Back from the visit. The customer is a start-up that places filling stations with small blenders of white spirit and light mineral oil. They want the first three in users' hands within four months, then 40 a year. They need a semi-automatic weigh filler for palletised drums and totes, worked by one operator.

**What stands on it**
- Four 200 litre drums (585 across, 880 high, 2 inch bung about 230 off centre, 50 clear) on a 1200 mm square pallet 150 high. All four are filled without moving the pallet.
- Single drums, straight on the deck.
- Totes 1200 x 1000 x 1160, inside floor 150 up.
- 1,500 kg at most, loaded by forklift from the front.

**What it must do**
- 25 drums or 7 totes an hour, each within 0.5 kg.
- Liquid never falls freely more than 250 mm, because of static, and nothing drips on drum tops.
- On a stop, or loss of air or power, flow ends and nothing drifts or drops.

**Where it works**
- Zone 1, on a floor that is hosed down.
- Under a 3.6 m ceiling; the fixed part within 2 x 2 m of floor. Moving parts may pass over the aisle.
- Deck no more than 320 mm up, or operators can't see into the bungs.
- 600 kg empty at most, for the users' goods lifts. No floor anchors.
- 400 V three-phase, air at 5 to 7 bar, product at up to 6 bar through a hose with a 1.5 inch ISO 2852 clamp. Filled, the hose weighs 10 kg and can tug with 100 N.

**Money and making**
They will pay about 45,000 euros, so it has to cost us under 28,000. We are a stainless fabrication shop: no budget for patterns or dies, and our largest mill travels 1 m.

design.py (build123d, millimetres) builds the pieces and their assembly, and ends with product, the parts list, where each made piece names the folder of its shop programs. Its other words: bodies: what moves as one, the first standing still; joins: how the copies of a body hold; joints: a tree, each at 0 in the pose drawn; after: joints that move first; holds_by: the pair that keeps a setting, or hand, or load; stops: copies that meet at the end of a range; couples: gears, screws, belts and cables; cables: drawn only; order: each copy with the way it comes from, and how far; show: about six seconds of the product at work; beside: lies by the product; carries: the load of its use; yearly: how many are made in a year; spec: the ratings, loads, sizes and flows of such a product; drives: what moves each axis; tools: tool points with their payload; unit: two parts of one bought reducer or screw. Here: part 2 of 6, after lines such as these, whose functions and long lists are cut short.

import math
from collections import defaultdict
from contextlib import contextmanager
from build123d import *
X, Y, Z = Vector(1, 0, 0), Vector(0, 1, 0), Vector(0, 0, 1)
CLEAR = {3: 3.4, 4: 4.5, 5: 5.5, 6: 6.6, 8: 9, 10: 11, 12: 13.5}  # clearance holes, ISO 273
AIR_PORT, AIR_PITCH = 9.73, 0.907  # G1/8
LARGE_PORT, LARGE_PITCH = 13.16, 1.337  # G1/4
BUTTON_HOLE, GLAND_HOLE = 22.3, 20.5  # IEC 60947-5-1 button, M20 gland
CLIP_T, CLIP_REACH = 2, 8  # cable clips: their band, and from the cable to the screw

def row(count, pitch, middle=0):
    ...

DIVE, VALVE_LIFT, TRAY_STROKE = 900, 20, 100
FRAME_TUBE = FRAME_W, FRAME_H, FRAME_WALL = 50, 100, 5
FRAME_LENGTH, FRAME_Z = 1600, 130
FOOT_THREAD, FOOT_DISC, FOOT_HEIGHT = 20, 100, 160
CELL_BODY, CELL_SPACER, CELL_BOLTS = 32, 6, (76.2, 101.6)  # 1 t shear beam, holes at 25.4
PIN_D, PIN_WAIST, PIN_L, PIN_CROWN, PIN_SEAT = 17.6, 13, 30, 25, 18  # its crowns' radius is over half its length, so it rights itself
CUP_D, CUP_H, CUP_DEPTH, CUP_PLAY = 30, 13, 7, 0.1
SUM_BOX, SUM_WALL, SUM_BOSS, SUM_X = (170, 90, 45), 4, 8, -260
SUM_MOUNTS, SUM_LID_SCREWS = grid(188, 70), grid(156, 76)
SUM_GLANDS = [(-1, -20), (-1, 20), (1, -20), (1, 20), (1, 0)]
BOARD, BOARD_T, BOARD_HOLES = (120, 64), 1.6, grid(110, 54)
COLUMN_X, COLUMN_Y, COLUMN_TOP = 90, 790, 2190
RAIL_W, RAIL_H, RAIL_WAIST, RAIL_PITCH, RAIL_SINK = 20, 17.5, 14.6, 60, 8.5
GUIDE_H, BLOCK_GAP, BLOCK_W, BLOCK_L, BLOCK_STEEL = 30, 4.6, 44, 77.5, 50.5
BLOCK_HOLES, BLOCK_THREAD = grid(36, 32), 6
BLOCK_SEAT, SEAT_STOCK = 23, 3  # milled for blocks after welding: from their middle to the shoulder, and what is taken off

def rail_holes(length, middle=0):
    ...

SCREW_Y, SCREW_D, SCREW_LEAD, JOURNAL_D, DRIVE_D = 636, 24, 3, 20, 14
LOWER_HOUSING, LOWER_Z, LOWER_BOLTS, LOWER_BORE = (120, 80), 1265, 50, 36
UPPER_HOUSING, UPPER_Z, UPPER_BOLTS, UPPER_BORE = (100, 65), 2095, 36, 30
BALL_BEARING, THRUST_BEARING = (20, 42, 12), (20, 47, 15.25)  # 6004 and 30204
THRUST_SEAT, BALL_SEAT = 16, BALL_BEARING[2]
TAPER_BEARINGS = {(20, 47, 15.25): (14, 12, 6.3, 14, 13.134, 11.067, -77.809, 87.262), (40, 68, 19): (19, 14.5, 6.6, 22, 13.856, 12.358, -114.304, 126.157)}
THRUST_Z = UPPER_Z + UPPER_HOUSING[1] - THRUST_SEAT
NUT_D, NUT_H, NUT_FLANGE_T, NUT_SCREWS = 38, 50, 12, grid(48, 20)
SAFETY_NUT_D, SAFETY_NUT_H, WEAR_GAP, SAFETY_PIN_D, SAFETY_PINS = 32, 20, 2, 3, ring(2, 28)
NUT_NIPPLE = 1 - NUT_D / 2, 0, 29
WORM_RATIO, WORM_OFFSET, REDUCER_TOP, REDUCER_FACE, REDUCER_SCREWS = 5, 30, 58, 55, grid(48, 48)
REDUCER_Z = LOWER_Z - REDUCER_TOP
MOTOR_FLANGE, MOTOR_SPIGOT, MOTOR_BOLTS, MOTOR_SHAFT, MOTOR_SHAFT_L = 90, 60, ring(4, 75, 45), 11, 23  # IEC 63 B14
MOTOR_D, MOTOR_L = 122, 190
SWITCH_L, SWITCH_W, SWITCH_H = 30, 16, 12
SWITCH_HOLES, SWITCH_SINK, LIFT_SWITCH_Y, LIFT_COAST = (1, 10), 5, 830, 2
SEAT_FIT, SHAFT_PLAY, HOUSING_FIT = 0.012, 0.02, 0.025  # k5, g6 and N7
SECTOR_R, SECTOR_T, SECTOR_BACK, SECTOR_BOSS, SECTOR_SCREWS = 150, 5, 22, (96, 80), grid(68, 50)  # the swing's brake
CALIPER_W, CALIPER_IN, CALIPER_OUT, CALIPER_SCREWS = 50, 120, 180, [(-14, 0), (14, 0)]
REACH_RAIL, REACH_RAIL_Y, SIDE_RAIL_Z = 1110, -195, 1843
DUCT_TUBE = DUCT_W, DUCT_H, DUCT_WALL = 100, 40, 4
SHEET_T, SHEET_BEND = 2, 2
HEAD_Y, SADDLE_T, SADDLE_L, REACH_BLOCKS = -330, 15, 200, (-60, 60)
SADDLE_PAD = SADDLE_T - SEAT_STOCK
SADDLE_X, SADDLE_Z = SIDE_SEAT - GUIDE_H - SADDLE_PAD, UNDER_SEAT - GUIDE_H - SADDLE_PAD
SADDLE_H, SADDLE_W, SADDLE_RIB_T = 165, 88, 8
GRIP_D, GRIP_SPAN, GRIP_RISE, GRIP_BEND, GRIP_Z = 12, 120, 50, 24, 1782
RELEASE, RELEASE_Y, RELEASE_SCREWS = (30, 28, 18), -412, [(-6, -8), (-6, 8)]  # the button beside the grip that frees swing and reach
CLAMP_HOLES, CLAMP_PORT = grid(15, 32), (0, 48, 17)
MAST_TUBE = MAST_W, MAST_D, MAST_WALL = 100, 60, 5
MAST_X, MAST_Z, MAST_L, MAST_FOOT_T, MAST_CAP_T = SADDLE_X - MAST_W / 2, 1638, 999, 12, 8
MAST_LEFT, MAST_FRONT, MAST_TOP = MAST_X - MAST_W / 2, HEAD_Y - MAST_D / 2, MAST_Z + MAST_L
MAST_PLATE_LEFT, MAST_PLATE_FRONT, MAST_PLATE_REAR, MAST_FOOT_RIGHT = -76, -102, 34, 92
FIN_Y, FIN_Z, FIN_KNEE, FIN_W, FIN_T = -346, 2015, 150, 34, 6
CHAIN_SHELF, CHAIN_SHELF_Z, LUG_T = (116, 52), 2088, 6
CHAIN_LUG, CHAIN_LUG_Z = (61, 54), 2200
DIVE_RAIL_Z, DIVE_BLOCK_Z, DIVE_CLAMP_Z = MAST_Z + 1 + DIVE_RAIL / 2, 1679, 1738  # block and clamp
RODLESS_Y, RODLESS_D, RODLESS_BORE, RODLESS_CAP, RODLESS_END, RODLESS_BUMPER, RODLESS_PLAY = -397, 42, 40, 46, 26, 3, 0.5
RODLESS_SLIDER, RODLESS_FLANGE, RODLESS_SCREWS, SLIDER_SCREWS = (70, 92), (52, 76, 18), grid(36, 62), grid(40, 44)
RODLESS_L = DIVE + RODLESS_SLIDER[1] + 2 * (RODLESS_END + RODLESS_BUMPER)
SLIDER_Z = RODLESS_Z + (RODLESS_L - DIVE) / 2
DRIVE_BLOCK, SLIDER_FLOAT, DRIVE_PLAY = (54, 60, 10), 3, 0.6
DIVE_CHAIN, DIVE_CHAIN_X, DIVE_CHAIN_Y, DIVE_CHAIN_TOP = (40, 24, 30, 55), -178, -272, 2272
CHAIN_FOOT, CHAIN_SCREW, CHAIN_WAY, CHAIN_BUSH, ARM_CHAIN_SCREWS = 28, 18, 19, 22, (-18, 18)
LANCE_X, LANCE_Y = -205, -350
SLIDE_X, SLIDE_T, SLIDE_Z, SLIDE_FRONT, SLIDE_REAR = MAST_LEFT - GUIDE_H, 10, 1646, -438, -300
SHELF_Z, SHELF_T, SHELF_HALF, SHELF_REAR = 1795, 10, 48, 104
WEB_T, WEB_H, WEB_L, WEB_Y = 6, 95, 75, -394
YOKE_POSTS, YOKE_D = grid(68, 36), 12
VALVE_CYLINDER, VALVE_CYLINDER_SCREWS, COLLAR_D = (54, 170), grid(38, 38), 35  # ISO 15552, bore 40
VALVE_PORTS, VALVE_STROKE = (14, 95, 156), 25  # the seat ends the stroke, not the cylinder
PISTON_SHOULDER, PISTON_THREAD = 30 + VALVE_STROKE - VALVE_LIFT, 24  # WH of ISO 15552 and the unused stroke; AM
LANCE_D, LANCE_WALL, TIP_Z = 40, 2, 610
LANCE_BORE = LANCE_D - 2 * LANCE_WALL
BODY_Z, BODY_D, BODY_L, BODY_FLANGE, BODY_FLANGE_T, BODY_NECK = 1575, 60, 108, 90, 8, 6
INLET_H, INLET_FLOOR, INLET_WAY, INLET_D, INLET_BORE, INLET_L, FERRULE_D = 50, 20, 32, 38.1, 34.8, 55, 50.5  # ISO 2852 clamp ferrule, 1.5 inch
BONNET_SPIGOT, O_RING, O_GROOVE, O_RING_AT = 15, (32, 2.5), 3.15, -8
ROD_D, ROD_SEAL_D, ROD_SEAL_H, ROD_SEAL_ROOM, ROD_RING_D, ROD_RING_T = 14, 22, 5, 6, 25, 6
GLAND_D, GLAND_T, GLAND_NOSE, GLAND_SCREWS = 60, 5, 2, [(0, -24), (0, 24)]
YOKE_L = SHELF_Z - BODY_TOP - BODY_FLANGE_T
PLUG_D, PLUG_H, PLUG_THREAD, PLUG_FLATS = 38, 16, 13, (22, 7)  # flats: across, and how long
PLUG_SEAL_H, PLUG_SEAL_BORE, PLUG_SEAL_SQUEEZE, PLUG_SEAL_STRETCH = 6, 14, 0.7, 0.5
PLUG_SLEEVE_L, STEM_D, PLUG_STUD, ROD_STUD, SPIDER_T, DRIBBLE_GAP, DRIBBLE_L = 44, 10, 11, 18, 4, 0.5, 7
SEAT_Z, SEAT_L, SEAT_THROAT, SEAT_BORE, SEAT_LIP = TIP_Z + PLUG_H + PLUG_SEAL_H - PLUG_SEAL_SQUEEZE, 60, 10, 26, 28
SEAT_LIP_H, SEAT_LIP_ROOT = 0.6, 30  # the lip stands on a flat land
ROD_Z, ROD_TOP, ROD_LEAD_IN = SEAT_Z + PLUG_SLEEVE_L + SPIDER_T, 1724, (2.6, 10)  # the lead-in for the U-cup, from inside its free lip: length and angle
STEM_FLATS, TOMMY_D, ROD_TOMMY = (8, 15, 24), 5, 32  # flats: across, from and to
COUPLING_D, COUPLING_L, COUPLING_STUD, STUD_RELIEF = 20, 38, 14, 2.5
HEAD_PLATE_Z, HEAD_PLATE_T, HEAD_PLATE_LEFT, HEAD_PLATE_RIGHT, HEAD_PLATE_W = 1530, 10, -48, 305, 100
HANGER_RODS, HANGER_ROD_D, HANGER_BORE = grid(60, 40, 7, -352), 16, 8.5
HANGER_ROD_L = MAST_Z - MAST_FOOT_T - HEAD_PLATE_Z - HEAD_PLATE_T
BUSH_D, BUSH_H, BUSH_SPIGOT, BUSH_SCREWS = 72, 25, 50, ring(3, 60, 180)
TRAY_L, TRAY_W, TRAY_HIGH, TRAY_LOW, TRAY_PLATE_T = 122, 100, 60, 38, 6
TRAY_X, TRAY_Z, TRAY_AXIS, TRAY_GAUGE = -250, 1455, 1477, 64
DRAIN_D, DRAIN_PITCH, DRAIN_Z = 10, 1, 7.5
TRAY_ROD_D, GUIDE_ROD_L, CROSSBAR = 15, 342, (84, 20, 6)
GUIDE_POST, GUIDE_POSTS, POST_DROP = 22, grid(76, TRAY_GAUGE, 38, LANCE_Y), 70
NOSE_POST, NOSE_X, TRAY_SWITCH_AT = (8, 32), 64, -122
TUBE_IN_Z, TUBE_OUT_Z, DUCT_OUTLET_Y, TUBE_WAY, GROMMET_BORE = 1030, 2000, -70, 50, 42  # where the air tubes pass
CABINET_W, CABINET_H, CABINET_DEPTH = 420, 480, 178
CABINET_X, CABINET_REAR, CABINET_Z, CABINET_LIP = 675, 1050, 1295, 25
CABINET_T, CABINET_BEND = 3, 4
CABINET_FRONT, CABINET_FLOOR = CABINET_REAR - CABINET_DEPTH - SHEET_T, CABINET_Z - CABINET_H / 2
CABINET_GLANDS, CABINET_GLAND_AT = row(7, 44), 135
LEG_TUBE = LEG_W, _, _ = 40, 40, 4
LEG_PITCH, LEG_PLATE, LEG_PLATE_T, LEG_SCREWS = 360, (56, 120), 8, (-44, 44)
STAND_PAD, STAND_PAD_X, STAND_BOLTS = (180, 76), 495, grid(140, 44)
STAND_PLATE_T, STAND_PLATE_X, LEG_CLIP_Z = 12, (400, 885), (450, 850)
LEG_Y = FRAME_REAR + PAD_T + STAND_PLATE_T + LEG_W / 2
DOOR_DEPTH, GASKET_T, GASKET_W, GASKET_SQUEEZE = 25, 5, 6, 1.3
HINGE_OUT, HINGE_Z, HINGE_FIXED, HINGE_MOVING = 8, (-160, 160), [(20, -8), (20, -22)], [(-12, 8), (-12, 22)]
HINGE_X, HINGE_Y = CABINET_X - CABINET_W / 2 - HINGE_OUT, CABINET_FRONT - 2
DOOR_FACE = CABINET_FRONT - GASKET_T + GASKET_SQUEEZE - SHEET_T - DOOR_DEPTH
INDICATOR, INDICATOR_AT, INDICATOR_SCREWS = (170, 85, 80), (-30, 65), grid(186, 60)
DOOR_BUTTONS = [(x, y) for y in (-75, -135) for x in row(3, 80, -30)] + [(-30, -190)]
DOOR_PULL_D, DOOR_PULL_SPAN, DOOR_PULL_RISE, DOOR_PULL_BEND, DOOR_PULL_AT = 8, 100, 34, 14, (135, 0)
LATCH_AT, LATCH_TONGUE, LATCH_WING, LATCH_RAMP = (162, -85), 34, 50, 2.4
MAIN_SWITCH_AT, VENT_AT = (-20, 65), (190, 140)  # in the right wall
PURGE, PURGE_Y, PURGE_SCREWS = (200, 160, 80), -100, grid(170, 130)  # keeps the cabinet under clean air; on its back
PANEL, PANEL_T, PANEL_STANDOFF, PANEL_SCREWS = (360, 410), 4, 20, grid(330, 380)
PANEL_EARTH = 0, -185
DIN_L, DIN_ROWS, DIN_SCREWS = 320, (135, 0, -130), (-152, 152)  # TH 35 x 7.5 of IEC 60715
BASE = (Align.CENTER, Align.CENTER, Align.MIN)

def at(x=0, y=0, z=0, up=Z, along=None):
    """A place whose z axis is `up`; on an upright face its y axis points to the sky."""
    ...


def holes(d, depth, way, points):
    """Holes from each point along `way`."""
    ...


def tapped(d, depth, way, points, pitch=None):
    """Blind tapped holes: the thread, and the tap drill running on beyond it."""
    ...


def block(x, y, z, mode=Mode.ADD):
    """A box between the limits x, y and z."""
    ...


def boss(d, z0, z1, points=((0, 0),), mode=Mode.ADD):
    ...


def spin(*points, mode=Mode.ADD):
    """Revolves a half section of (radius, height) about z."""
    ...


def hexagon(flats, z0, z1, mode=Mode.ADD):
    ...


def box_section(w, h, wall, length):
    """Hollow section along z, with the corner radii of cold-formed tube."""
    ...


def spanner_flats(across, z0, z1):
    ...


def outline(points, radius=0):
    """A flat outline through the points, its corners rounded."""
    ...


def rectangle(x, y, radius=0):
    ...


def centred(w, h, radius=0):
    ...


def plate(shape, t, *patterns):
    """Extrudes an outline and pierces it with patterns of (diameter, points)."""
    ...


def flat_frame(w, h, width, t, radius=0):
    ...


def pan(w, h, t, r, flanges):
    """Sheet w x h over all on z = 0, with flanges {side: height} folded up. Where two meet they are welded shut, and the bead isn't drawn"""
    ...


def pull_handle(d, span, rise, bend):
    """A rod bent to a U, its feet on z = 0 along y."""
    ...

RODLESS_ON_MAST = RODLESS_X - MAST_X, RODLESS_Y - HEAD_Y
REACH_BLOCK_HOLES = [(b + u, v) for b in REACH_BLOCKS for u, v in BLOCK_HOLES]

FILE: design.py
def make_mast_cap():
    """The dive cylinder hangs in its fork; the rail runs up past its left edge."""
    (x, y), fork = RODLESS_ON_MAST, RODLESS_CAP + RODLESS_PLAY
    left, front, right, rear, edge = x - 28, y - RODLESS_FLANGE[1] / 2 - 2, MAST_W / 2 + 6, MAST_PLATE_REAR, 2 - MAST_W / 2
    with BuildPart() as cap:
        plate(outline([(left, front), (-5, front), (right, -rear), (right, rear), (edge, rear), (edge, 3 - MAST_D / 2), (left, 3 - MAST_D / 2)], 3), MAST_CAP_T,
              (5, [(x + u, y + v) for u, v in RODLESS_SCREWS]), (fork, [(x, y)]))
        block((left, x), (y - fork / 2, y + fork / 2), (0, MAST_CAP_T), Mode.SUBTRACT)
    return cap.part


def make_mast_fin():
    with BuildPart() as fin:
        plate(outline([(0, 0), (FIN_W, 0), (FIN_W, FIN_KNEE), (7, MAST_TOP - FIN_Z - 10), (0, MAST_TOP - FIN_Z - 10)]), FIN_T)
    return fin.part


def make_saddle_side():
    rail, ends = SIDE_RAIL_Z - SADDLE_Z, (-SADDLE_L / 2, SADDLE_L / 2)
    with BuildPart() as side:
        plate(rectangle(ends, (0, SADDLE_H)), SADDLE_T, (CLEAR[5], [(u, v + rail) for u, v in REACH_BLOCK_HOLES]),
              (4, [(RELEASE_Y - HEAD_Y - u, GRIP_Z - SADDLE_Z + v) for u, v in RELEASE_SCREWS]))
        block(ends, (rail - BLOCK_SEAT, SADDLE_H), (SADDLE_PAD, SADDLE_T), Mode.SUBTRACT)
    return side.part


def make_head_grip():
    with BuildPart() as grip:
        pull_handle(GRIP_D, GRIP_SPAN, GRIP_RISE, GRIP_BEND)
    return grip.part


def make_saddle_floor():
    """Origin under the arm's middle."""
    with BuildPart() as floor:
        left = SADDLE_X + SADDLE_T - COLUMN_X
        plate(rectangle((left, left + SADDLE_W), (-SADDLE_L / 2, SADDLE_L / 2)), SADDLE_T, (CLEAR[5], [(v, u) for u, v in REACH_BLOCK_HOLES + CLAMP_HOLES]))
        block((-BLOCK_SEAT, left + SADDLE_W), (-SADDLE_L / 2, SADDLE_L / 2), (SADDLE_PAD, SADDLE_T), Mode.SUBTRACT)
    return floor.part


def make_saddle_rib():
    with BuildPart() as rib:
        width, height = SADDLE_T + SADDLE_W, SADDLE_Z - MAST_Z
        plate(outline([(0, 0), (width - 10, 0), (width, 10), (width, height), (0, height)]), SADDLE_RIB_T)
    return rib.part


ARM_CHAIN_START = FIN_Y + 18


def make_chain_shelf():
    with BuildPart() as shelf:
        plate(rectangle((0, CHAIN_SHELF[0]), (0, CHAIN_SHELF[1])), LUG_T, (4, [(COLUMN_X - SADDLE_X + x, ARM_CHAIN_START - FIN_Y + CHAIN_SCREW) for x in ARM_CHAIN_SCREWS]))
    return shelf.part


DIVE_CHAIN_FIXED = DIVE_CHAIN_X + 2 * DIVE_CHAIN[3]
DIVE_CHAIN_SCREWS = [(DIVE_CHAIN[1] / 2 + CHAIN_SCREW, y) for y in (-10, 10)]


def make_chain_lug():
    """Origin under the dive chain's fixed end."""
    rear = HEAD_Y + MAST_D / 2 - DIVE_CHAIN_Y
    with BuildPart() as lug:
        plate(rectangle((-18, CHAIN_LUG[0] - 18), (rear, rear + CHAIN_LUG[1])), LUG_T, (CHAIN_BUSH + 0.5, [(0, 0)]), (5, DIVE_CHAIN_SCREWS))
    return lug.part


# ---------------------------------------------------------------- lance

SLIDE_SCREWS = [(HEAD_Y - LANCE_Y + v, z - SLIDER_Z + u) for z, pattern in ((DIVE_BLOCK_Z, BLOCK_HOLES), (DIVE_CLAMP_Z, CLAMP_HOLES)) for u, v in pattern]


def make_slide_plate():
    """x is the machine's y, y its height. The top edge of its window lies on the drive block."""
    w, h, _ = DRIVE_BLOCK
    with BuildPart() as slide:
        plate(rectangle((SLIDE_FRONT - LANCE_Y, SLIDE_REAR - LANCE_Y), (SLIDE_Z - SLIDER_Z, SHELF_Z - SLIDER_Z)), SLIDE_T, (CLEAR[5], SLIDE_SCREWS))
        extrude(Pos(RODLESS_Y - LANCE_Y, -DRIVE_PLAY / 2) * centred(w + 2 * SLIDER_FLOAT, h + DRIVE_PLAY, 2), SLIDE_T, dir=Z, mode=Mode.SUBTRACT)
    return slide.part


def make_drive_block():
    with BuildPart() as drive:
        plate(centred(*DRIVE_BLOCK[:2]), DRIVE_BLOCK[2], (CLEAR[5], SLIDER_SCREWS))
    return drive.part


def make_lance_shelf():
    chain = DIVE_CHAIN_X - LANCE_X, DIVE_CHAIN_Y - LANCE_Y
    with BuildPart() as shelf:
        plate(rectangle((-SHELF_HALF, SLIDE_X - LANCE_X), (-SHELF_HALF, SHELF_REAR), 4), SHELF_T, (COLLAR_D + 0.5, [(0, 0)]), (CLEAR[6], VALVE_CYLINDER_SCREWS + YOKE_POSTS),
              (CHAIN_BUSH + 0.5, [chain]), (5, [(chain[0] - x, chain[1] + y) for x, y in DIVE_CHAIN_SCREWS]))
    return shelf.part


def make_lance_web():
    with BuildPart() as web:
        plate(outline([(0, 0), (-WEB_L, 0), (-WEB_L, -25), (-30, 15 - WEB_H), (0, -WEB_H)]), WEB_T)
    return web.part


def make_yoke_post():
    with BuildPart() as post:
        boss(YOKE_D, 0, YOKE_L)
        tapped(6, 16, Z, [(0, 0, 0)])
        tapped(6, 16, -Z, [(0, 0, YOKE_L)])
    return post.part


def make_valve_body():
    """Its neck has the tube's section, for a butt weld that leaves no crevice."""
    r, bore, neck, flange = BODY_D / 2, LANCE_BORE / 2, LANCE_D / 2, BODY_FLANGE / 2
    with BuildPart() as body:
        spin((bore, 0), (neck, 0), (neck, BODY_NECK), (r, BODY_NECK + r - neck), (r, BODY_L - BODY_FLANGE_T), (flange, BODY_L - BODY_FLANGE_T), (flange, BODY_L - 0.5), (flange - 0.5, BODY_L),
             (bore + 0.8, BODY_L), (bore, BODY_L - 2))
        holes(INLET_D + 0.2, r, -Y, [(0, -INLET_FLOOR, INLET_H)])
        holes(INLET_WAY, r, -Y, [(0, 0, INLET_H)])
        holes(CLEAR[6], BODY_FLANGE_T, -Z, [(*p, BODY_L) for p in YOKE_POSTS])
    return body.part


def make_lance_tube():
    with BuildPart() as tube:
        length = BODY_Z - SEAT_Z - SEAT_L
        boss(LANCE_D, 0, length)
        boss(LANCE_BORE, 0, length, mode=Mode.SUBTRACT)
    return tube.part


def make_valve_seat():
    """A narrow lip round the throat seals, and the land round the lip keeps it from sinking deep into the seal.
    Above, it opens to the tube's section, guides the spider and is butt welded."""
    r, bore, throat = LANCE_D / 2, LANCE_BORE / 2, SEAT_BORE / 2
    with BuildPart() as seat:
        spin((throat + 0.2, 0), (SEAT_LIP / 2, 0), (SEAT_LIP_ROOT / 2, SEAT_LIP_H), (r - 0.5, SEAT_LIP_H), (r, SEAT_LIP_H + 0.5), (r, SEAT_L),
             (bore, SEAT_L), (bore, 2 * SEAT_THROAT), (throat, SEAT_THROAT), (throat, 0.2))
    return seat.part


def make_bonnet():
    """Origin on the face that seats on the valve body."""
    spigot, groove, flange, bore = LANCE_BORE / 2 - 0.03, O_RING[0] / 2, BODY_FLANGE / 2, ROD_D / 2 + 0.25
    low, high, room, seal = O_RING_AT - O_GROOVE / 2, O_RING_AT + O_GROOVE / 2, ROD_RING_D / 2, ROD_SEAL_D / 2
    with BuildPart() as bonnet:
        spin((bore, 1.5 - BONNET_SPIGOT), (bore + 1.5, -BONNET_SPIGOT), (spigot - 1, -BONNET_SPIGOT), (spigot, 1 - BONNET_SPIGOT), (spigot, low), (groove, low), (groove, high), (spigot, high), (spigot, 0),
             (flange, 0), (flange, BODY_FLANGE_T - 0.5), (flange - 0.5, BODY_FLANGE_T), (room + 0.5, BODY_FLANGE_T), (room, BODY_FLANGE_T - 1), (room, 0),
             (seal + 0.3, 0), (seal, -0.8), (seal, -ROD_SEAL_ROOM), (bore, -ROD_SEAL_ROOM))
        holes(CLEAR[6], BODY_FLANGE_T, Z, YOKE_POSTS)
        holes(4, BODY_FLANGE_T, Z, GLAND_SCREWS)
    return bonnet.part


def make_rod_guide():
    """Guides the rod and backs its seal."""
    bore, r = ROD_D / 2 + 0.08, ROD_RING_D / 2 - 0.05
    with BuildPart() as guide:
        spin((bore, 0), (r - 0.5, 0), (r, 0.5), (r, ROD_RING_T), (bore, ROD_RING_T))
    return guide.part


def make_gland_ring():
    bore, nose = ROD_D / 2 + 0.25, ROD_RING_D / 2 - 0.15
    with BuildPart() as gland:
        spin((bore, -GLAND_NOSE), (nose, -GLAND_NOSE), (nose, 0), (GLAND_D / 2, 0), (GLAND_D / 2, GLAND_T - 0.5), (GLAND_D / 2 - 0.5, GLAND_T), (bore, GLAND_T))
        holes(CLEAR[4], GLAND_T, Z, GLAND_SCREWS)
    return gland.part


def make_valve_rod():
    """Its upper end, which passes the U-cup, is tapered; a tommy bar holds it at the lower."""
    length, r, (lead, angle) = ROD_TOP - ROD_Z, ROD_D / 2, ROD_LEAD_IN
    with BuildPart() as rod:
        spin((0, 0), (r, 0), (r, length - lead), (r - lead * math.tan(math.radians(angle)), length), (0, length))
        tapped(8, ROD_STUD, Z, [(0, 0, 0)])
        tapped(8, ROD_STUD, -Z, [(0, 0, length)])
        holes(TOMMY_D, ROD_D, X, [(-r, 0, ROD_TOMMY)])
    return rod.part


def make_rod_coupling():
    r = COUPLING_D / 2
    with BuildPart() as coupling:
        spin((0, -COUPLING_STUD), (3, -COUPLING_STUD), (4, 1 - COUPLING_STUD), (4, -STUD_RELIEF), (3, -STUD_RELIEF), (3, 0), (r, 0), (r, COUPLING_L - 1), (r - 1, COUPLING_L), (0, COUPLING_L))
        tapped(12, 20, -Z, [(0, 0, COUPLING_L)], 1.25)
        holes(TOMMY_D, COUPLING_D, X, [(-r, 0, 6)])  # for a tommy bar
    return coupling.part


def make_valve_plug():
    """A closed cap on the sleeve's stud. Its spigot stretches the seal; it meets the sleeve, and so sets the seal's squeeze."""
    spigot, top = (PLUG_SEAL_BORE + PLUG_SEAL_STRETCH) / 2, SEAT_Z - TIP_Z
    with BuildPart() as plug:
        spin((0, 0), (10, 0), (PLUG_D / 2, PLUG_H - 6), (PLUG_D / 2, PLUG_H), (spigot, PLUG_H), (spigot, top - 0.5), (spigot - 0.5, top), (0, top))
        tapped(8, PLUG_THREAD, -Z, [(0, 0, top)])
        spanner_flats(PLUG_FLATS[0], 0, PLUG_FLATS[1])
    return plug.part


def make_plug_sleeve():
    """Its collar stays in the seat's throat for the dribble; one stud takes the plug, the other carries the spider and goes into the rod."""
    collar, top, neck, tip = SEAT_BORE / 2 - DRIBBLE_GAP, PLUG_SLEEVE_L, PLUG_SLEEVE_L + SPIDER_T, PLUG_SLEEVE_L + ROD_STUD
    with BuildPart() as sleeve:
        spin((0, -PLUG_STUD), (3, -PLUG_STUD), (4, 1 - PLUG_STUD), (4, -STUD_RELIEF), (3, -STUD_RELIEF), (3, 0), (collar, 0), (collar, DRIBBLE_L), (STEM_D / 2, 2 * DRIBBLE_L), (STEM_D / 2, top),
             (4, top), (4, neck - STUD_RELIEF), (3, neck - STUD_RELIEF), (3, neck), (4, neck), (4, tip - 1), (3, tip), (0, tip))
        spanner_flats(*STEM_FLATS)
    return sleeve.part


def make_spider():
    """Three arms that centre the rod in the seat's bore."""
    with BuildPart() as spider:
        with BuildSketch(mode=Mode.PRIVATE) as star:
            Circle(ROD_D / 2 + 0.5)
            with PolarLocations(LANCE_BORE / 4 + 1, 3):
                Rectangle(LANCE_BORE / 2, 4)
            Circle(LANCE_BORE / 2 - 0.25, mode=Mode.INTERSECT)
        plate(star.sketch, SPIDER_T, (8.3, [(0, 0)]))
    return spider.part


# ---------------------------------------------------------------- lance guide and drip tray


def make_head_plate():
    """Origin on the lance's axis."""
    local = lambda points: [(x - LANCE_X, y - LANCE_Y) for x, y in points]
    with BuildPart() as head:
        plate(rectangle((HEAD_PLATE_LEFT, HEAD_PLATE_RIGHT), (-HEAD_PLATE_W / 2, HEAD_PLATE_W / 2), 10), HEAD_PLATE_T, (BUSH_SPIGOT + 0.4, [(0, 0)]), (5, BUSH_SCREWS),
              (CLEAR[8], local(HANGER_RODS)), (CLEAR[6], local(GUIDE_POSTS)))
    return head.part


def make_hanger_rod():
    """A spacer, which a screw through it holds under preload."""
    with BuildPart() as rod:
        boss(HANGER_ROD_D, 0, HANGER_ROD_L)
        holes(HANGER_BORE, HANGER_ROD_L, Z, [(0, 0)])
    return rod.part


def make_lance_guide():
    """Guides and wipes the lance; origin on the head plate."""
    bore = LANCE_D / 2 + 0.25
    with BuildPart() as guide:
        spin((bore + 1.5, -HEAD_PLATE_T), (BUSH_SPIGOT / 2, -HEAD_PLATE_T), (BUSH_SPIGOT / 2, 0), (BUSH_D / 2, 0), (BUSH_D / 2, BUSH_H - 1), (BUSH_D / 2 - 1, BUSH_H),
             (bore + 1.5, BUSH_H), (bore, BUSH_H - 1.5), (bore, 1.5 - HEAD_PLATE_T))
        holes(CLEAR[5], BUSH_H, Z, BUSH_SCREWS)
    return guide.part


def make_drip_tray():
    """A trough, high at its far end; a plate is welded tight over each end."""
    with BuildPart() as tray:
        pan(TRAY_L, TRAY_W, SHEET_T, SHEET_BEND, dict.fromkeys(("+Y", "-Y"), TRAY_HIGH))
        extrude(Plane.XZ * outline([(TRAY_L / 2, TRAY_LOW), (TRAY_L / 2, TRAY_HIGH), (20 - TRAY_L / 2, TRAY_HIGH)]), TRAY_W, both=True, mode=Mode.SUBTRACT)
    return tray.part


def tray_end(height):
    return rectangle((-TRAY_W / 2, TRAY_W / 2), (0, height), 2)


def make_tray_end():
    with BuildPart() as end:
        plate(tray_end(TRAY_HIGH), SHEET_T)
    return end.part


def make_tray_plate():
    with BuildPart() as end:
        plate(tray_end(TRAY_LOW), TRAY_PLATE_T, (DRAIN_D, [(0, DRAIN_Z)]))
    return end.part


def make_guide_rod():
    with BuildPart() as rod:
        boss(TRAY_ROD_D, 0, GUIDE_ROD_L)
        tapped(6, 14, -Z, [(0, 0, GUIDE_ROD_L)])
    return rod.part


def make_crossbar():
    with BuildPart() as bar:
        plate(centred(*CROSSBAR[:2], 5), CROSSBAR[2], (CLEAR[6], [(x, 0) for x in row(3, TRAY_GAUGE / 2)]))
    return bar.part


def make_guide_post():
    """Origin on its top; it hangs along -z."""
    with BuildPart() as post:
        block((-GUIDE_POST / 2, GUIDE_POST / 2), (-GUIDE_POST / 2, GUIDE_POST / 2), (-POST_DROP, 0))
        tapped(6, 18, -Z, [(0, 0, 0)])
        holes(TRAY_ROD_D + 0.25, GUIDE_POST, X, [(-GUIDE_POST / 2, 0, TRAY_AXIS - HEAD_PLATE_Z)])
    return post.part


def make_nose_post():
    """Takes the M16 x 1.5 nose of the tray's cylinder; origin in its top edge."""
    t, w = NOSE_POST
    with BuildPart() as post:
        plate(outline([(-w / 2, 0), (-w / 2, 6 - POST_DROP), (6 - w / 2, -POST_DROP), (w / 2 - 6, -POST_DROP), (w / 2, 6 - POST_DROP), (w / 2, 0)]), t, (16.2, [(0, TRAY_AXIS - HEAD_PLATE_Z)]))
    return post.part


# ---------------------------------------------------------------- control cabinet


def make_stand_plate():
    with BuildPart() as stand:
        plate(rectangle([x - CABINET_X for x in STAND_PLATE_X], (-FRAME_H / 2, FRAME_H / 2), 6), STAND_PLATE_T, (CLEAR[10], [(STAND_PAD_X - CABINET_X + x, z) for x, z in STAND_BOLTS]))
    return stand.part


def make_stand_leg():
    with BuildPart() as leg:
        box_section(*LEG_TUBE, CABINET_FLOOR - LEG_PLATE_T - FRAME_Z)
        holes(4, LEG_TUBE[2], -Y, [(0, LEG_W / 2, z - FRAME_Z) for z in LEG_CLIP_Z])
        holes(4, LEG_TUBE[2], -X, [(LEG_W / 2, 0, z - FRAME_Z + LEG_W) for z in LEG_CLIP_Z])
    return leg.part


def make_leg_plate():
    with BuildPart() as top:
        plate(centred(*LEG_PLATE, 5), LEG_PLATE_T, (8, [(0, y) for y in LEG_SCREWS]))
    return top.part


def make_cabinet():
    """The back wall lies on z = 0 and y is up."""
    with BuildPart() as cabinet:
        pan(CABINET_W, CABINET_H, CABINET_T, CABINET_BEND, dict.fromkeys(("+X", "-X", "+Y", "-Y"), CABINET_DEPTH))
        holes(BUTTON_HOLE, CABINET_T, -X, [(CABINET_W / 2, *MAIN_SWITCH_AT)])
        holes(GLAND_HOLE, CABINET_T, -X, [(CABINET_W / 2, *VENT_AT)])
        holes(GLAND_HOLE, CABINET_T, Z, [(0, PURGE_Y)])
        holes(CLEAR[6], CABINET_T, Z, [(x, PURGE_Y + y) for x, y in PURGE_SCREWS])
        holes(GLAND_HOLE, CABINET_T, Y, [(x, -CABINET_H / 2, CABINET_GLAND_AT) for x in CABINET_GLANDS])
        holes(CLEAR[8], CABINET_T, Y, [(x, -CABINET_H / 2, CABINET_REAR - LEG_Y + y) for x in row(2, LEG_PITCH) for y in LEG_SCREWS])
        holes(CLEAR[4], CABINET_T, X, [(-CABINET_W / 2, z + v, CABINET_REAR - HINGE_Y - u) for z in HINGE_Z for u, v in HINGE_FIXED])
    return cabinet.part


def make_door_frame():
    with BuildPart() as frame:
        flat_frame(CABINET_W, CABINET_H, CABINET_LIP, SHEET_T, 2)
    return frame.part


def make_door_gasket():
    with BuildPart() as gasket:
        flat_frame(CABINET_W, CABINET_H, GASKET_W, GASKET_T, 2)
    return gasket.part


def make_door():
    """Its face lies on z = 0 and y is up; the hinges are at +x."""
    seen = lambda points: [(-x, y) for x, y in points]
    with BuildPart() as door:
        pan(CABINET_W, CABINET_H, SHEET_T, SHEET_BEND, dict.fromkeys(("+X", "-X", "+Y", "-Y"), DOOR_DEPTH))
        extrude(Pos(*seen([INDICATOR_AT])[0]) * centred(INDICATOR[0] + 1, INDICATOR[1] + 1, 1), SHEET_T, dir=Z, mode=Mode.SUBTRACT)
        holes(CLEAR[4], SHEET_T, Z, seen([(INDICATOR_AT[0] + x, INDICATOR_AT[1] + y) for x, y in INDICATOR_SCREWS]))
        holes(CLEAR[4], SHEET_T, Z, seen([(DOOR_PULL_AT[0], DOOR_PULL_AT[1] + y) for y in row(2, DOOR_PULL_SPAN)]))
        holes(BUTTON_HOLE, SHEET_T, Z, seen(DOOR_BUTTONS))
        holes(GLAND_HOLE, SHEET_T, Z, seen([LATCH_AT]))
        holes(CLEAR[4], SHEET_T, -X, [(CABINET_W / 2, z + v, HINGE_Y + u - DOOR_FACE) for z in HINGE_Z for u, v in HINGE_MOVING])
    return door.part


def make_door_pull():
    with BuildPart() as pull:
        pull_handle(DOOR_PULL_D, DOOR_PULL_SPAN, DOOR_PULL_RISE, DOOR_PULL_BEND)
        tapped(4, 9, Z, [(0, y, 0) for y in row(2, DOOR_PULL_SPAN)])
    return pull.part


def make_mounting_panel():
    with BuildPart() as panel:
        plate(centred(*PANEL, 5), PANEL_T, (CLEAR[6], PANEL_SCREWS + [PANEL_EARTH]), (4, [(x, y) for x in DIN_SCREWS for y in DIN_ROWS]))
    return panel.part


# ---------------------------------------------------------------- bought: fasteners


def make_cap_screw(d, length):  # ISO 4762
    head, key = {3: (5.5, 2.5), 4: (7, 3), 5: (8.5, 4), 6: (10, 5), 8: (13, 6), 10: (16, 8), 12: (18, 10)}[d]
    with BuildPart() as screw:
        spin((0, -length), (d / 2 - 0.5, -length), (d / 2, 0.5 - length), (d / 2, 0), (head / 2, 0), (head / 2, 0.9 * d), (head / 2 - 0.1 * d, d), (0, d))
        hexagon(key, 0.45 * d, d, Mode.SUBTRACT)
    return screw.part


def make_button_screw(d, length):  # ISO 7380
    r, h = 0.95 * d, 0.55 * d
    with BuildPart() as screw:
        spin((0, -length), (d / 2 - 0.5, -length), (d / 2, 0.5 - length), (d / 2, 0), (r, 0), (r, 0.15 * h), (0.8 * r, 0.62 * h), (0.45 * r, h), (0, h))
        hexagon({4: 2.5, 5: 3, 6: 4}[d], 0.4 * h, h, Mode.SUBTRACT)
    return screw.part


FLATS = {5: 8, 6: 10, 8: 13, 10: 16, 12: 18, 20: 30}


def make_bolt(d, length):  # ISO 4017
    with BuildPart() as bolt:
        spin((0, -length), (d / 2 - 0.6, -length), (d / 2, 0.6 - length), (d / 2, 0), (0, 0))
        hexagon(FLATS[d], 0, {5: 3.5, 6: 4, 8: 5.3, 10: 6.4, 12: 7.5}[d])
    return bolt.part


def make_nut(d, height, flats=None):  # ISO 4032 and ISO 4035
    with BuildPart() as nut:
        hexagon(flats or FLATS[d], 0, height)
        holes(d, height, Z, [(0, 0)])
    return nut.part


def make_ring(bore, outside, height):
    """A washer, a flat seal or one ring of a ball bearing."""
    with BuildPart() as washer:
        boss(outside, 0, height)
        holes(bore, height, Z, [(0, 0)])
    return washer.part


def make_lock_nut(d, outside, height):  # DIN 981
    with BuildPart() as nut:
        spin((d / 2, 0), (0.64 * d, 0), (outside / 2, 1.5), (outside / 2, height), (d / 2, height))
        with PolarLocations(outside / 2, 4):
            Box(4, 5, height, align=BASE, mode=Mode.SUBTRACT)
    return nut.part


def make_dowel(d, length):  # ISO 2338
    with BuildPart() as dowel:
        boss(d, 0, length)
        chamfer(dowel.edges().filter_by(GeomType.CIRCLE), 0.5)
    return dowel.part


def make_grommet(wall):
    """The wall's outer face lies on z = 0."""
    bore, neck, lip = GROMMET_BORE / 2, TUBE_WAY / 2, TUBE_WAY / 2 + 3
    with BuildPart() as grommet:
        spin((bore, 2), (lip, 2), (lip, 0), (neck, 0), (neck, -wall), (neck + 1, -wall), (neck, -wall - 2), (bore, -wall - 2))
    return grommet.part


def make_o_ring():
    with BuildPart() as seal:
        Torus((O_RING[0] + O_RING[1]) / 2, O_RING[1] / 2)
    return seal.part


def make_rod_seal():
    """A U-cup as fitted; its lips open toward +z."""
    r, w, h = ROD_D / 2, (ROD_SEAL_D - ROD_D) / 2, ROD_SEAL_H
    flank = [(0.3, 1), (0.12, 1), (0, 0.82), (0.05, 0.4), (0.02, 0.06), (0.07, 0)]
    with BuildPart() as seal:
        with BuildSketch(Plane.XZ) as section:
            Polygon(*[(r + u * w, v * h) for u, v in [(0.5, 0.55), *flank, *[(1 - u, v) for u, v in flank[::-1]]]], align=None)
            fillet(section.vertices().sort_by_distance((r + w / 2, 0.55 * h))[0], 0.1 * w)
        revolve(axis=Axis.Z)
    return seal.part


def make_duct_bush():
    """Lines the duct's mouth."""
    w, h = DUCT_W - 2 * DUCT_WALL, DUCT_H - 2 * DUCT_WALL
    with BuildPart() as bush:
        extrude(centred(DUCT_W, DUCT_H, 2 * DUCT_WALL), 2, dir=Z)
        extrude(centred(w + 0.5, h + 0.5, DUCT_WALL), 8, dir=-Z)
        extrude(centred(w - 4, h - 4, 2), 8, both=True, mode=Mode.SUBTRACT)
    return bush.part


def make_spring_washer():  # DIN 127 B, M6, pressed flat
    with BuildPart() as washer:
        add(make_ring(6.8, 11.8, 1.6))
        with Locations(Location((5.9, 0, 0.8), (30, 0, 0))):
            Box(5.9, 0.4, 6.4, mode=Mode.SUBTRACT)
    return washer.part


def make_weld_stud():  # M6 x 12, with a flange that seats a cable lug
    with BuildPart() as stud:
        spin((0, 0), (7, 0), (7, 0.75), (6.75, 1), (2.67, 1), (2.67, 2), (3, 2), (3, 11.4), (2.4, 12), (0, 12))
    return stud.part


def make_cable_lug():
    """The wire leaves along +x."""
    with BuildPart() as lug:
        boss(12, 0, 1)
        block((0, 12), (-3, 3), (0, 1))
        with Locations(at(11, 0, 3.2, up=X)):
            Cylinder(3, 11, align=BASE)
        holes(4, 9, -X, [(22, 0, 3.2)])
        holes(6.4, 1, Z, [(0, 0)])
    return lug.part


def clip_way(d):
    """Where the cables lie in a clip whose screw is at the origin; they run along y."""
    return -d / 2 - CLIP_REACH, 0, d / 2 + CLIP_T


def make_cable_clip(d):
    with BuildPart() as clip:
        extrude(rectangle((clip_way(d)[0] - 1, 6), (-6, 6), 1), CLIP_T, dir=Z)
        with Locations(at(*clip_way(d), up=Y)):
            Cylinder(d / 2 + CLIP_T - 0.2, 14)
            Cylinder(d / 2 - 0.1, 14, mode=Mode.SUBTRACT)
        holes(CLEAR[4], CLIP_T, Z, [(0, 0)])
    return clip.part


def make_earth_clamp():
    """Sprung tongs, lying on their side; the lead leaves along +x."""
    jaw = [(-55, 0), (-50, 6), (-12, 13), (5, 11), (55, 20), (55, 13), (8, 3)]
    with BuildPart() as clamp:
        plate(outline(jaw + [(x, -y) for x, y in jaw[:0:-1]]), 18, (5, [(-8, 0)]))
    return clamp.part


def make_standoff():
    with BuildPart() as standoff:
        hexagon(10, 0, PANEL_STANDOFF)
        holes(6, PANEL_STANDOFF, Z, [(0, 0)])
    return standoff.part


def make_hose_eye():
    with BuildPart() as eye:
        boss(14, 0, 5)
        with Locations(at(0, 0, 13, up=Y)):
            Torus(8.5, 2.5)
    return eye.part


def make_tube_plug(w, wall):
    inset = lambda t: centred(w - 2 * t, w - 2 * t, max(2 * wall - t, 0.5))
    with BuildPart() as plug:
        extrude(inset(0), 5, dir=Z)
        fillet(plug.faces().sort_by(Axis.Z)[-1].edges(), 2)
        extrude(inset(wall + 1.2), 17, dir=-Z)
        for z in row(4, 3.7, -9.25):  # ribs, as they are bent in the tube
            extrude(Pos(0, 0, z) * inset(wall), 0.9, dir=Z)
        extrude(inset(wall + 2.8), 17, dir=-Z, mode=Mode.SUBTRACT)
    return plug.part


def make_grease_nipple():  # DIN 71412 A, M6
    with BuildPart() as nipple:
        spin((0, -5.5), (2.4, -5.5), (3, -4.9), (3, 3), (2.45, 4.4), (2.45, 5.8), (3.25, 6.8), (3.25, 7.9), (1.6, 10.5), (0, 10.5))
        hexagon(7, 0, 3)
        holes(2.5, 8.5, Z, [(0, 0, -5.5)])
    return nipple.part


def make_drain_plug():
    """Turned by hand; its collar holds the seal."""
    with BuildPart() as plug:
        spin((0, -TRAY_PLATE_T), (DRAIN_D / 2 - 0.6, -TRAY_PLATE_T), (DRAIN_D / 2, 0.6 - TRAY_PLATE_T), (DRAIN_D / 2, 0), (7, 0), (7, 3), (0, 3))
        extrude(Pos(0, 0, 3) * centred(22, 4, 1.5), 11, dir=Z)  # wing
    return plug.part


def make_buffer(d, height, stud, length):
    with BuildPart() as buffer:
        boss(d, 0, height)
        boss(stud, -length, 0)
    return buffer.part

def make_levelling_foot():
    r = FOOT_DISC / 2
    with BuildPart() as foot:
        spin((0, 0), (r, 0), (r, 5), (r - 6, 9), (16, 14), (14, 22), (FOOT_THREAD / 2, 22), (FOOT_THREAD / 2, FOOT_HEIGHT), (0, FOOT_HEIGHT))
        hexagon(24, 22, 36)
    return foot.part


def make_gland(d):
    """Metric cable gland; its thread points to -z."""
    with BuildPart() as gland:
        boss(d, -7, 0)
        hexagon(d + 4, 0, 0.3 * d)
        spin((0, 0), (d / 2, 0), (d / 2, 1.1 * d), (0.38 * d, 1.25 * d), (0, 1.25 * d))
        hexagon(d + 4, 0.5 * d, 0.95 * d)
        holes(0.65 * d, 2 * d, Z, [(0, 0, -7)])
    return gland.part


def make_barrier_gland():
    with BuildPart() as gland:
        boss(20, -9, 0)
        hexagon(40, 0, 16)
        spin((0, 0), (21, 0), (21, 48), (14, 58), (14, 88), (9, 100), (0, 100))
        hexagon(30, 66, 82)
        holes(11, 109, Z, [(0, 0, -9)])
    return gland.part


# ---------------------------------------------------------------- bought: scale


def make_load_cell():
    """Origin under the load hole; the fixed end lies toward +y."""
    half, top = CELL_BODY / 2, CELL_SPACER + CELL_BODY
    with BuildPart() as cell:
        block((-half, half), (-13, 117), (CELL_SPACER, top))
        block((-half, half), (62, 117), (0, CELL_SPACER))
        holes(13, top, Z, [(0, y) for y in CELL_BOLTS])
        holes(PIN_SEAT, half, -Z, [(0, 0, top)])
        for side in (-1, 1):
            holes(24, 3, X * -side, [(side * half, 36, top - half)])
    return cell.part


def make_load_pin():
    """A rocker with a crown at each end; its waist lets it lean by 8 degrees in the cell and the cup."""
    rim = PIN_D / 2 - 0.5
    sag = PIN_CROWN - math.sqrt(PIN_CROWN ** 2 - rim ** 2)
    head = [(rim, sag), (PIN_D / 2, 2.5), (PIN_D / 2, 4), (PIN_WAIST / 2, 7)]
    with BuildPart() as pin:
        with BuildSketch(Plane.XZ):
            with BuildLine():
                TangentArc((0, 0), head[0], tangent=(1, 0))
                Polyline(*head, *[(r, PIN_L - z) for r, z in head[::-1]])
                TangentArc((0, PIN_L), (rim, PIN_L - sag), tangent=(1, 0))
                Line((0, PIN_L), (0, 0))
            make_face()
        revolve(axis=Axis.Z)
    return pin.part


def make_load_cup():
    r, seat = CUP_D / 2, PIN_SEAT / 2
    with BuildPart() as cup:
        spin((0, 0), (r - 0.5, 0), (r, 0.5), (r, CUP_H), (seat + 1.5, CUP_H), (seat, CUP_H - 1.5), (seat, CUP_H - CUP_DEPTH), (0, CUP_H - CUP_DEPTH))
    return cup.part


def make_summing_box():
    w, h, depth = SUM_BOX
    with BuildPart() as case:
        extrude(centred(w, h, 6), depth, dir=Z)
        extrude(Pos(0, 0, SUM_WALL) * centred(w - 2 * SUM_WALL, h - 2 * SUM_WALL, 3), depth, dir=Z, mode=Mode.SUBTRACT)
        boss(10, 0, depth, SUM_LID_SCREWS)
        boss(6, 0, SUM_WALL + SUM_BOSS, BOARD_HOLES)
        holes(4, 12, -Z, [(*p, depth) for p in SUM_LID_SCREWS])
        holes(3, SUM_BOSS, -Z, [(*p, SUM_WALL + SUM_BOSS) for p in BOARD_HOLES])
        for point in SUM_MOUNTS:  # its lugs lie outside the sealed room
            plate(Pos(*point) * centred(20, 14, 1), SUM_WALL, (CLEAR[5], [point]))
        for side, y in SUM_GLANDS:
            holes(12, SUM_WALL, X * -side, [(side * w / 2, y, 28)])
    return case.part


def make_summing_lid():
    with BuildPart() as lid:
        plate(centred(*SUM_BOX[:2], 6), 3, (CLEAR[4], SUM_LID_SCREWS))
    return lid.part


# ---------------------------------------------------------------- bought: guides and bearings


def rail_bar(length, play, mode=Mode.ADD):
    w, waist, h = RAIL_W / 2 + play, RAIL_WAIST / 2 + play, RAIL_H
    half = [(w, 0), (w, 0.45 * h), (waist, 0.58 * h), (waist, 0.68 * h), (w, 0.8 * h), (w, 0.95 * h + play), (w - 0.05 * h, h + play)]
    extrude(Plane.YZ * outline(half + [(-y, z) for y, z in half[::-1]]), length / 2, both=True, mode=mode)


def make_profile_rail(length):
    with BuildPart() as rail:
        rail_bar(length, 0)
        top = [(x, 0, RAIL_H) for x in rail_holes(length)]
        holes(6, RAIL_H, -Z, top)
        holes(9.5, RAIL_SINK, -Z, top)
    return rail.part


def make_rail_block():
    with BuildPart() as carriage:
        block((-BLOCK_STEEL / 2, BLOCK_STEEL / 2), (-BLOCK_W / 2, BLOCK_W / 2), (BLOCK_GAP, GUIDE_H))
        block((-BLOCK_L / 2, BLOCK_L / 2), (1 - BLOCK_W / 2, BLOCK_W / 2 - 1), (BLOCK_GAP, GUIDE_H - 1))  # end caps and wipers
        rail_bar(BLOCK_L, 0.05, Mode.SUBTRACT)
        holes(5, BLOCK_THREAD, -Z, [(*p, GUIDE_H) for p in BLOCK_HOLES])
    return carriage.part


def make_rail_clamp():
    with BuildPart() as clamp:
        block((-19, 19), (-BLOCK_W / 2, CLAMP_PORT[1]), (BLOCK_GAP, GUIDE_H))
        rail_bar(40, 0, Mode.SUBTRACT)
        holes(5, 9, -Z, [(*p, GUIDE_H) for p in CLAMP_HOLES])
        holes(5, 6, -Y, [CLAMP_PORT])
    return clamp.part


def make_bearing_cup(bore, outside, width):
    """Outer ring of a taper roller bearing, its back on z = 0."""
    _, cup, _, _, angle, _, apex, _ = TAPER_BEARINGS[bore, outside, width]
    slope = math.tan(math.radians(angle))
    with BuildPart() as outer:
        boss(outside, 0, cup)
        fillet(outer.edges().filter_by(GeomType.CIRCLE).sort_by(Axis.Z)[0], 1)
        Cone(0.04 - apex * slope, 0.04 + (cup - apex) * slope, cup, align=BASE, mode=Mode.SUBTRACT)
    return outer.part


def make_bearing_cone(bore, outside, width):
    """Inner ring with its cage and rollers, its back on z = width."""
    cone, _, roller, count, angle, lean, apex, middle = TAPER_BEARINGS[bore, outside, width]
    taper, length = math.radians(angle - lean), 0.68 * cone
    low, high = width - 0.87 * cone, width - 0.19 * cone
    r_low, r_high = ((z - apex) * math.tan(math.radians(lean) - taper) + 0.05 for z in (low, high))
    cage, flare, strip = (bore + outside) / 4 + 0.2 * roller, 0.41 * cone * math.tan(math.radians(lean)), 0.12 * roller
    with BuildPart() as inner:
        with Locations((0, 0, (low + high) / 2)):
            Cone(cage - flare, cage + flare, 0.82 * cone)
            Cone(cage - flare - strip, cage + flare - strip, 0.82 * cone, mode=Mode.SUBTRACT)
        with Locations(*[Rot(0, 0, 360 * k / count) * Pos(0, 0, apex) * Rot(0, lean, 0) * Pos(0, 0, middle) for k in range(count)]):
            Cone((middle - length / 2) * math.tan(taper), (middle + length / 2) * math.tan(taper), length)
        rib = r_high + 0.35 * roller
        spin((bore / 2, width - cone), (r_low + strip, width - cone), (r_low + strip, low), (r_low, low), (r_high, high), (rib, high), (rib, width), (bore / 2, width))
        fillet(inner.edges().filter_by(GeomType.CIRCLE).group_by(Axis.Z)[-1].sort_by(SortBy.RADIUS)[0], 1)
    return inner.part


def make_lip_seal(shaft, seat, t):
    """Its open side, toward the grease, is +z."""
    r, out = shaft / 2, seat / 2 + 0.12
    with BuildPart() as seal:
        spin((r, 0), (out, 0), (out, t), (out - 2, t), (out - 2, 2), (r + 2, 2), (r + 2, t - 2), (r, t - 2))
    return seal.part


# ---------------------------------------------------------------- bought: lift drive

SCREW_TOP = THRUST_Z + THRUST_BEARING[2] + 10
SCREW_SHOULDER, BALL_Z = LOWER_Z + BALL_SEAT + 2, LOWER_Z + BALL_SEAT - BALL_BEARING[2]


def make_lift_screw():
    """Origin on the shoulder above the lower bearing; each end has a thread for a lock nut."""
    bottom, top, neck = REDUCER_Z - 30 - SCREW_SHOULDER, SCREW_TOP - SCREW_SHOULDER, UPPER_Z + 25 - SCREW_SHOULDER
    seat, low = (JOURNAL_D + SEAT_FIT) / 2, BALL_Z - SCREW_SHOULDER + 1
    with BuildPart() as screw:
        spin((0, bottom), (DRIVE_D / 2, bottom), (DRIVE_D / 2, low - 9), (JOURNAL_D / 2, low - 9), (JOURNAL_D / 2, low), (seat, low), (seat, 0), (SCREW_D / 2, 0),
             (SCREW_D / 2, neck), (seat, neck), (seat, top - 11), (JOURNAL_D / 2, top - 11), (JOURNAL_D / 2, top), (0, top))
        block((0, DRIVE_D / 2 + 2), (-2.5, 2.5), (bottom + 5, bottom + 55))  # key 5 x 5, DIN 6885
    return screw.part


def make_lift_nut():
    """Its steel safety nut runs unloaded under the flange, on two sliding pins; if the bronze thread wears through, the flange settles on it.
    At the lowest lift it dips into the lower housing's bore."""
    top, (flat, _, nipple), low = NUT_H - NUT_FLANGE_T, NUT_NIPPLE, -NUT_FLANGE_T - WEAR_GAP - SAFETY_NUT_H
    with BuildPart() as nut:
        boss(66, -NUT_FLANGE_T, 0)
        block((-40, 40), (-20, 20), (-NUT_FLANGE_T, 0), Mode.INTERSECT)
        boss(NUT_D, 0, top)
        boss(SAFETY_PIN_D, low + SAFETY_NUT_H, -NUT_FLANGE_T, SAFETY_PINS)
        boss(SAFETY_NUT_D, low, low + SAFETY_NUT_H)
        block((-NUT_D, flat), (-NUT_D, NUT_D), (nipple - 6, nipple + 6), Mode.SUBTRACT)
        holes(6, NUT_D / 2, X, [NUT_NIPPLE])
        holes(SCREW_D + 0.1, top - low, Z, [(0, 0, low)])
        holes(CLEAR[6], NUT_FLANGE_T, -Z, NUT_SCREWS)
    return nut.part


def make_reducer_housing():
    """Origin in the worm wheel's middle; the motor's flange faces -y."""
    face = (-WORM_OFFSET, -REDUCER_FACE, 0)
    with BuildPart() as housing:
        extrude(Pos(-9, 0) * centred(98, 80, 10), 21, both=True)
        boss(54, -28, REDUCER_TOP - 10)
        extrude(Pos(0, 0, REDUCER_TOP) * centred(70, 70, 8), 10, dir=-Z)
        with Locations(at(*face, up=Y)):
            Cylinder(MOTOR_FLANGE / 2, 6, align=BASE)
            Cylinder(20, 20, align=BASE)
        holes(MOTOR_SPIGOT, 3, Y, [face])
        holes(18.2, REDUCER_FACE + 32, Y, [face])
        holes(CLEAR[5], 6, Y, [(x - WORM_OFFSET, -REDUCER_FACE, z) for x, z in MOTOR_BOLTS])
        boss(25.2, -28, REDUCER_TOP, mode=Mode.SUBTRACT)
        boss(36, REDUCER_TOP - 9, REDUCER_TOP, mode=Mode.SUBTRACT)  # the flange's recess, over the screw's lock nut
        boss(45, -10.1, 10.1, mode=Mode.SUBTRACT)
        holes(6, 10, -Z, [(*p, REDUCER_TOP) for p in REDUCER_SCREWS])
    return housing.part


def make_reducer_wheel():
    with BuildPart() as wheel:
        boss(25, -31, 31)
        boss(44, -10, 10)
        boss(DRIVE_D, -31, 31, mode=Mode.SUBTRACT)
        block((0, DRIVE_D / 2 + 2.3), (-2.5, 2.5), (-31, 31), Mode.SUBTRACT)
    return wheel.part


def make_reducer_worm():
    """Origin on the motor's flange, like the motor's shaft."""
    with BuildPart() as worm:
        boss(18, 4, 32)
        boss(15, 32, REDUCER_FACE + 31.9)
        boss(MOTOR_SHAFT, 0, MOTOR_SHAFT_L, mode=Mode.SUBTRACT)
        block((-2, 2), (0, 7.3), (0, MOTOR_SHAFT_L), Mode.SUBTRACT)
    return worm.part


def make_motor_housing():
    """IEC 63 B14: the flange's face on z = 0, the terminal box toward +y."""
    front, back = -33, 49 - MOTOR_L
    with BuildPart() as housing:
        with BuildSketch(Plane.XY.offset(back)):
            Circle(0.44 * MOTOR_D)
            with PolarLocations(0.45 * MOTOR_D, 24):
                Rectangle(0.1 * MOTOR_D - 0.2, 3)
        extrude(amount=front - back)
        boss(0.96 * MOTOR_D, front - 14, front)
        boss(MOTOR_FLANGE, front, 0)
        boss(MOTOR_SPIGOT, 0, 2.5)
        block((-40, 40), (48, 96), (front - 90, front - 10))
        block((-42, 42), (96, 104), (front - 92, front - 8))
        holes(5, 10, -Z, MOTOR_BOLTS)
        boss(MOTOR_SHAFT + 0.2, back, 3, mode=Mode.SUBTRACT)
    return housing.part


def make_motor_cowl():
    with BuildPart() as cowl:
        boss(MOTOR_D, -MOTOR_L, 49 - MOTOR_L)
        fillet(cowl.edges().group_by(Axis.Z)[0], 8)
        boss(0.86 * MOTOR_D, 3 - MOTOR_L, 0, mode=Mode.SUBTRACT)
        with Locations((0, 0, -MOTOR_L)):
            with PolarLocations(31, 16):
                Box(26, 4, 8, mode=Mode.SUBTRACT)  # air grille
    return cowl.part


def make_motor_shaft():
    with BuildPart() as shaft:
        boss(MOTOR_SHAFT, 14 - MOTOR_L, MOTOR_SHAFT_L)
        block((-2, 2), (0, 7), (5, 21))  # key
        with Locations((0, 0, 24 - MOTOR_L)):
            Cylinder(12, 20)
            with PolarLocations(27, 7):
                Box(34, 3, 20)  # fan
    return shaft.part


def make_proximity_switch():
    with BuildPart() as switch:
        extrude(centred(SWITCH_L, SWITCH_W, 2), SWITCH_H, dir=Z)
        holes(CLEAR[4], SWITCH_H, Z, [(x, 0) for x in SWITCH_HOLES])
        holes(7.6, SWITCH_SINK, -Z, [(x, 0, SWITCH_H) for x in SWITCH_HOLES])
    return switch.part


def make_release_button():
    """The button looks along +x, and the lead leaves at the other end."""
    w, h, depth = RELEASE
    with BuildPart() as button:
        plate(centred(w, h, 3), depth, (CLEAR[4], RELEASE_SCREWS))
        with Locations(at(w / 2, 0, depth / 2, up=X)):
            Cylinder(8, 5, align=BASE)
            Cylinder(6, 9, align=BASE)
    return button.part


def make_tray_switch():
    """A reed switch on a band round the cylinder's barrel."""
    with BuildPart() as switch:
        block((-3.5, 3.5), (-16, -8), (-12, 12))
        boss(19, -4, 4)
        boss(17.3, -12, 12, mode=Mode.SUBTRACT)
    return switch.part


# ---------------------------------------------------------------- bought: air gear

CALIPER_CHAMBER = 10


def make_caliper():
    """Origin on its mounting face, in the disc's middle plane; the jaw opens toward +y."""
    depth = CALIPER_OUT - CALIPER_IN
    with BuildPart() as caliper:
        block((-CALIPER_W / 2, CALIPER_W / 2), (0, depth), (-28, 30))
        boss(58, -70, -28, [(0, CALIPER_CHAMBER)])
        block((-CALIPER_W, CALIPER_W), (CALIPER_OUT - SECTOR_R - 3, depth), (-6, 6), Mode.SUBTRACT)
        holes(6, 12, Y, [(x, 0, z) for x, z in CALIPER_SCREWS])
        holes(AIR_PORT, 8, Z, [(0, CALIPER_CHAMBER, -70)])
    return caliper.part


def make_brake_pad():
    with BuildPart() as pad:
        extrude(centred(36, 22, 3), 6 - SECTOR_T / 2, dir=Z)
    return pad.part


RODLESS_PORTS = at(up=-Z, along=Y), at(RODLESS_FLANGE[0] / 2, 0, RODLESS_L - RODLESS_FLANGE[2] / 2, up=X, along=-Y)


def make_rodless_barrel():
    """It hangs by the flange of its upper cap."""
    w, h, t = RODLESS_FLANGE
    with BuildPart() as barrel:
        boss(RODLESS_D, 0, RODLESS_L)
        for z in (0, RODLESS_L - RODLESS_END):
            boss(RODLESS_CAP, z, z + RODLESS_END)
        extrude(Pos(0, 0, RODLESS_L) * centred(w, h, 3), t, dir=-Z)
        boss(RODLESS_BORE, RODLESS_END - 1, RODLESS_L - RODLESS_END + 1, mode=Mode.SUBTRACT)
        holes(CLEAR[5], t, -Z, [(*p, RODLESS_L) for p in RODLESS_SCREWS])
        for port in RODLESS_PORTS:
            holes(AIR_PORT, 8, -Plane(port).z_dir, [port.position])
    return barrel.part


def make_rodless_slider():
    side, length = RODLESS_SLIDER
    with BuildPart() as slider:
        extrude(centred(side, side, 3), length / 2, both=True)
        boss(RODLESS_D + 0.2, -length, length, mode=Mode.SUBTRACT)
        holes(5, 9, X, [(-side / 2, y, z) for y, z in SLIDER_SCREWS])
    return slider.part


def make_valve_cylinder():
    """The front face lies on z = 0 and the rod leaves toward +z; the stroke adjuster is at the rear."""
    side, length = VALVE_CYLINDER
    with BuildPart() as cylinder:
        extrude(centred(side - 3, side - 3, 7), length, dir=-Z)
        for z in VALVE_PORTS:
            extrude(Pos(0, 0, -z) * centred(side, side, 5), 14, both=True)
        boss(COLLAR_D, 0, 20)
        boss(26, -length - 78, -length)
        with Locations((0, 0, -length)):
            add(Pos(0, 0, -9) * make_nut(20, 9))
        boss(40, -53 - VALVE_STROKE, -28, mode=Mode.SUBTRACT)
        boss(16.1, -28, 20, mode=Mode.SUBTRACT)
        holes(6, 16, -Z, VALVE_CYLINDER_SCREWS)
        holes(LARGE_PORT, 11, X, [(-side / 2, 0, -z) for z in VALVE_PORTS])
    return cylinder.part


def make_valve_piston():
    with BuildPart() as piston:
        boss(39.9, -53 - VALVE_LIFT, -28 - VALVE_LIFT)
        boss(16, -50, PISTON_SHOULDER)
        boss(12, PISTON_SHOULDER, PISTON_SHOULDER + PISTON_THREAD)
    return piston.part


def make_tray_cylinder():
    """ISO 6432, bore 16: the nose's shoulder lies on z = 0 and the ports face +y."""
    with BuildPart() as cylinder:
        boss(17.3, -152, 0)
        boss(20, -12, 0)
        boss(20, -152, -140)
        boss(16, 0, 17)
        block((-6, 6), (-8, 8), (-168, -152))
        holes(6, 12, X, [(-6, 0, -160)])
        boss(16, -140, -12, mode=Mode.SUBTRACT)
        boss(6.1, -12, 17, mode=Mode.SUBTRACT)
        holes(5, 5, -Y, [(0, 10, -6), (0, 10, -146)])
    return cylinder.part


def make_tray_piston():
    with BuildPart() as piston:
        boss(15.9, -140, -12 - TRAY_STROKE)
        boss(6, -120, 38)
    return piston.part


def make_elbow(thread, throttle=False):
    """Push-in elbow for 6 mm tube, which leaves along +x."""
    with BuildPart() as elbow:
        boss(thread, -0.6 * thread, 0)
        hexagon(thread + 3.3, 0, 5)
        boss(11, 5, 20)
        if throttle:
            boss(4, 20, 27)
            boss(9, 27, 33)
        with Locations(at(0, 0, 14, up=X)):
            Cylinder(5.8, 21, align=BASE)
        holes(6, 17, -X, [(21, 0, 14)])
        holes(3, 16, X, [(-1, 0, 14)])
        holes(2.5, 14 + thread, Z, [(0, 0, -thread)])
    return elbow.part
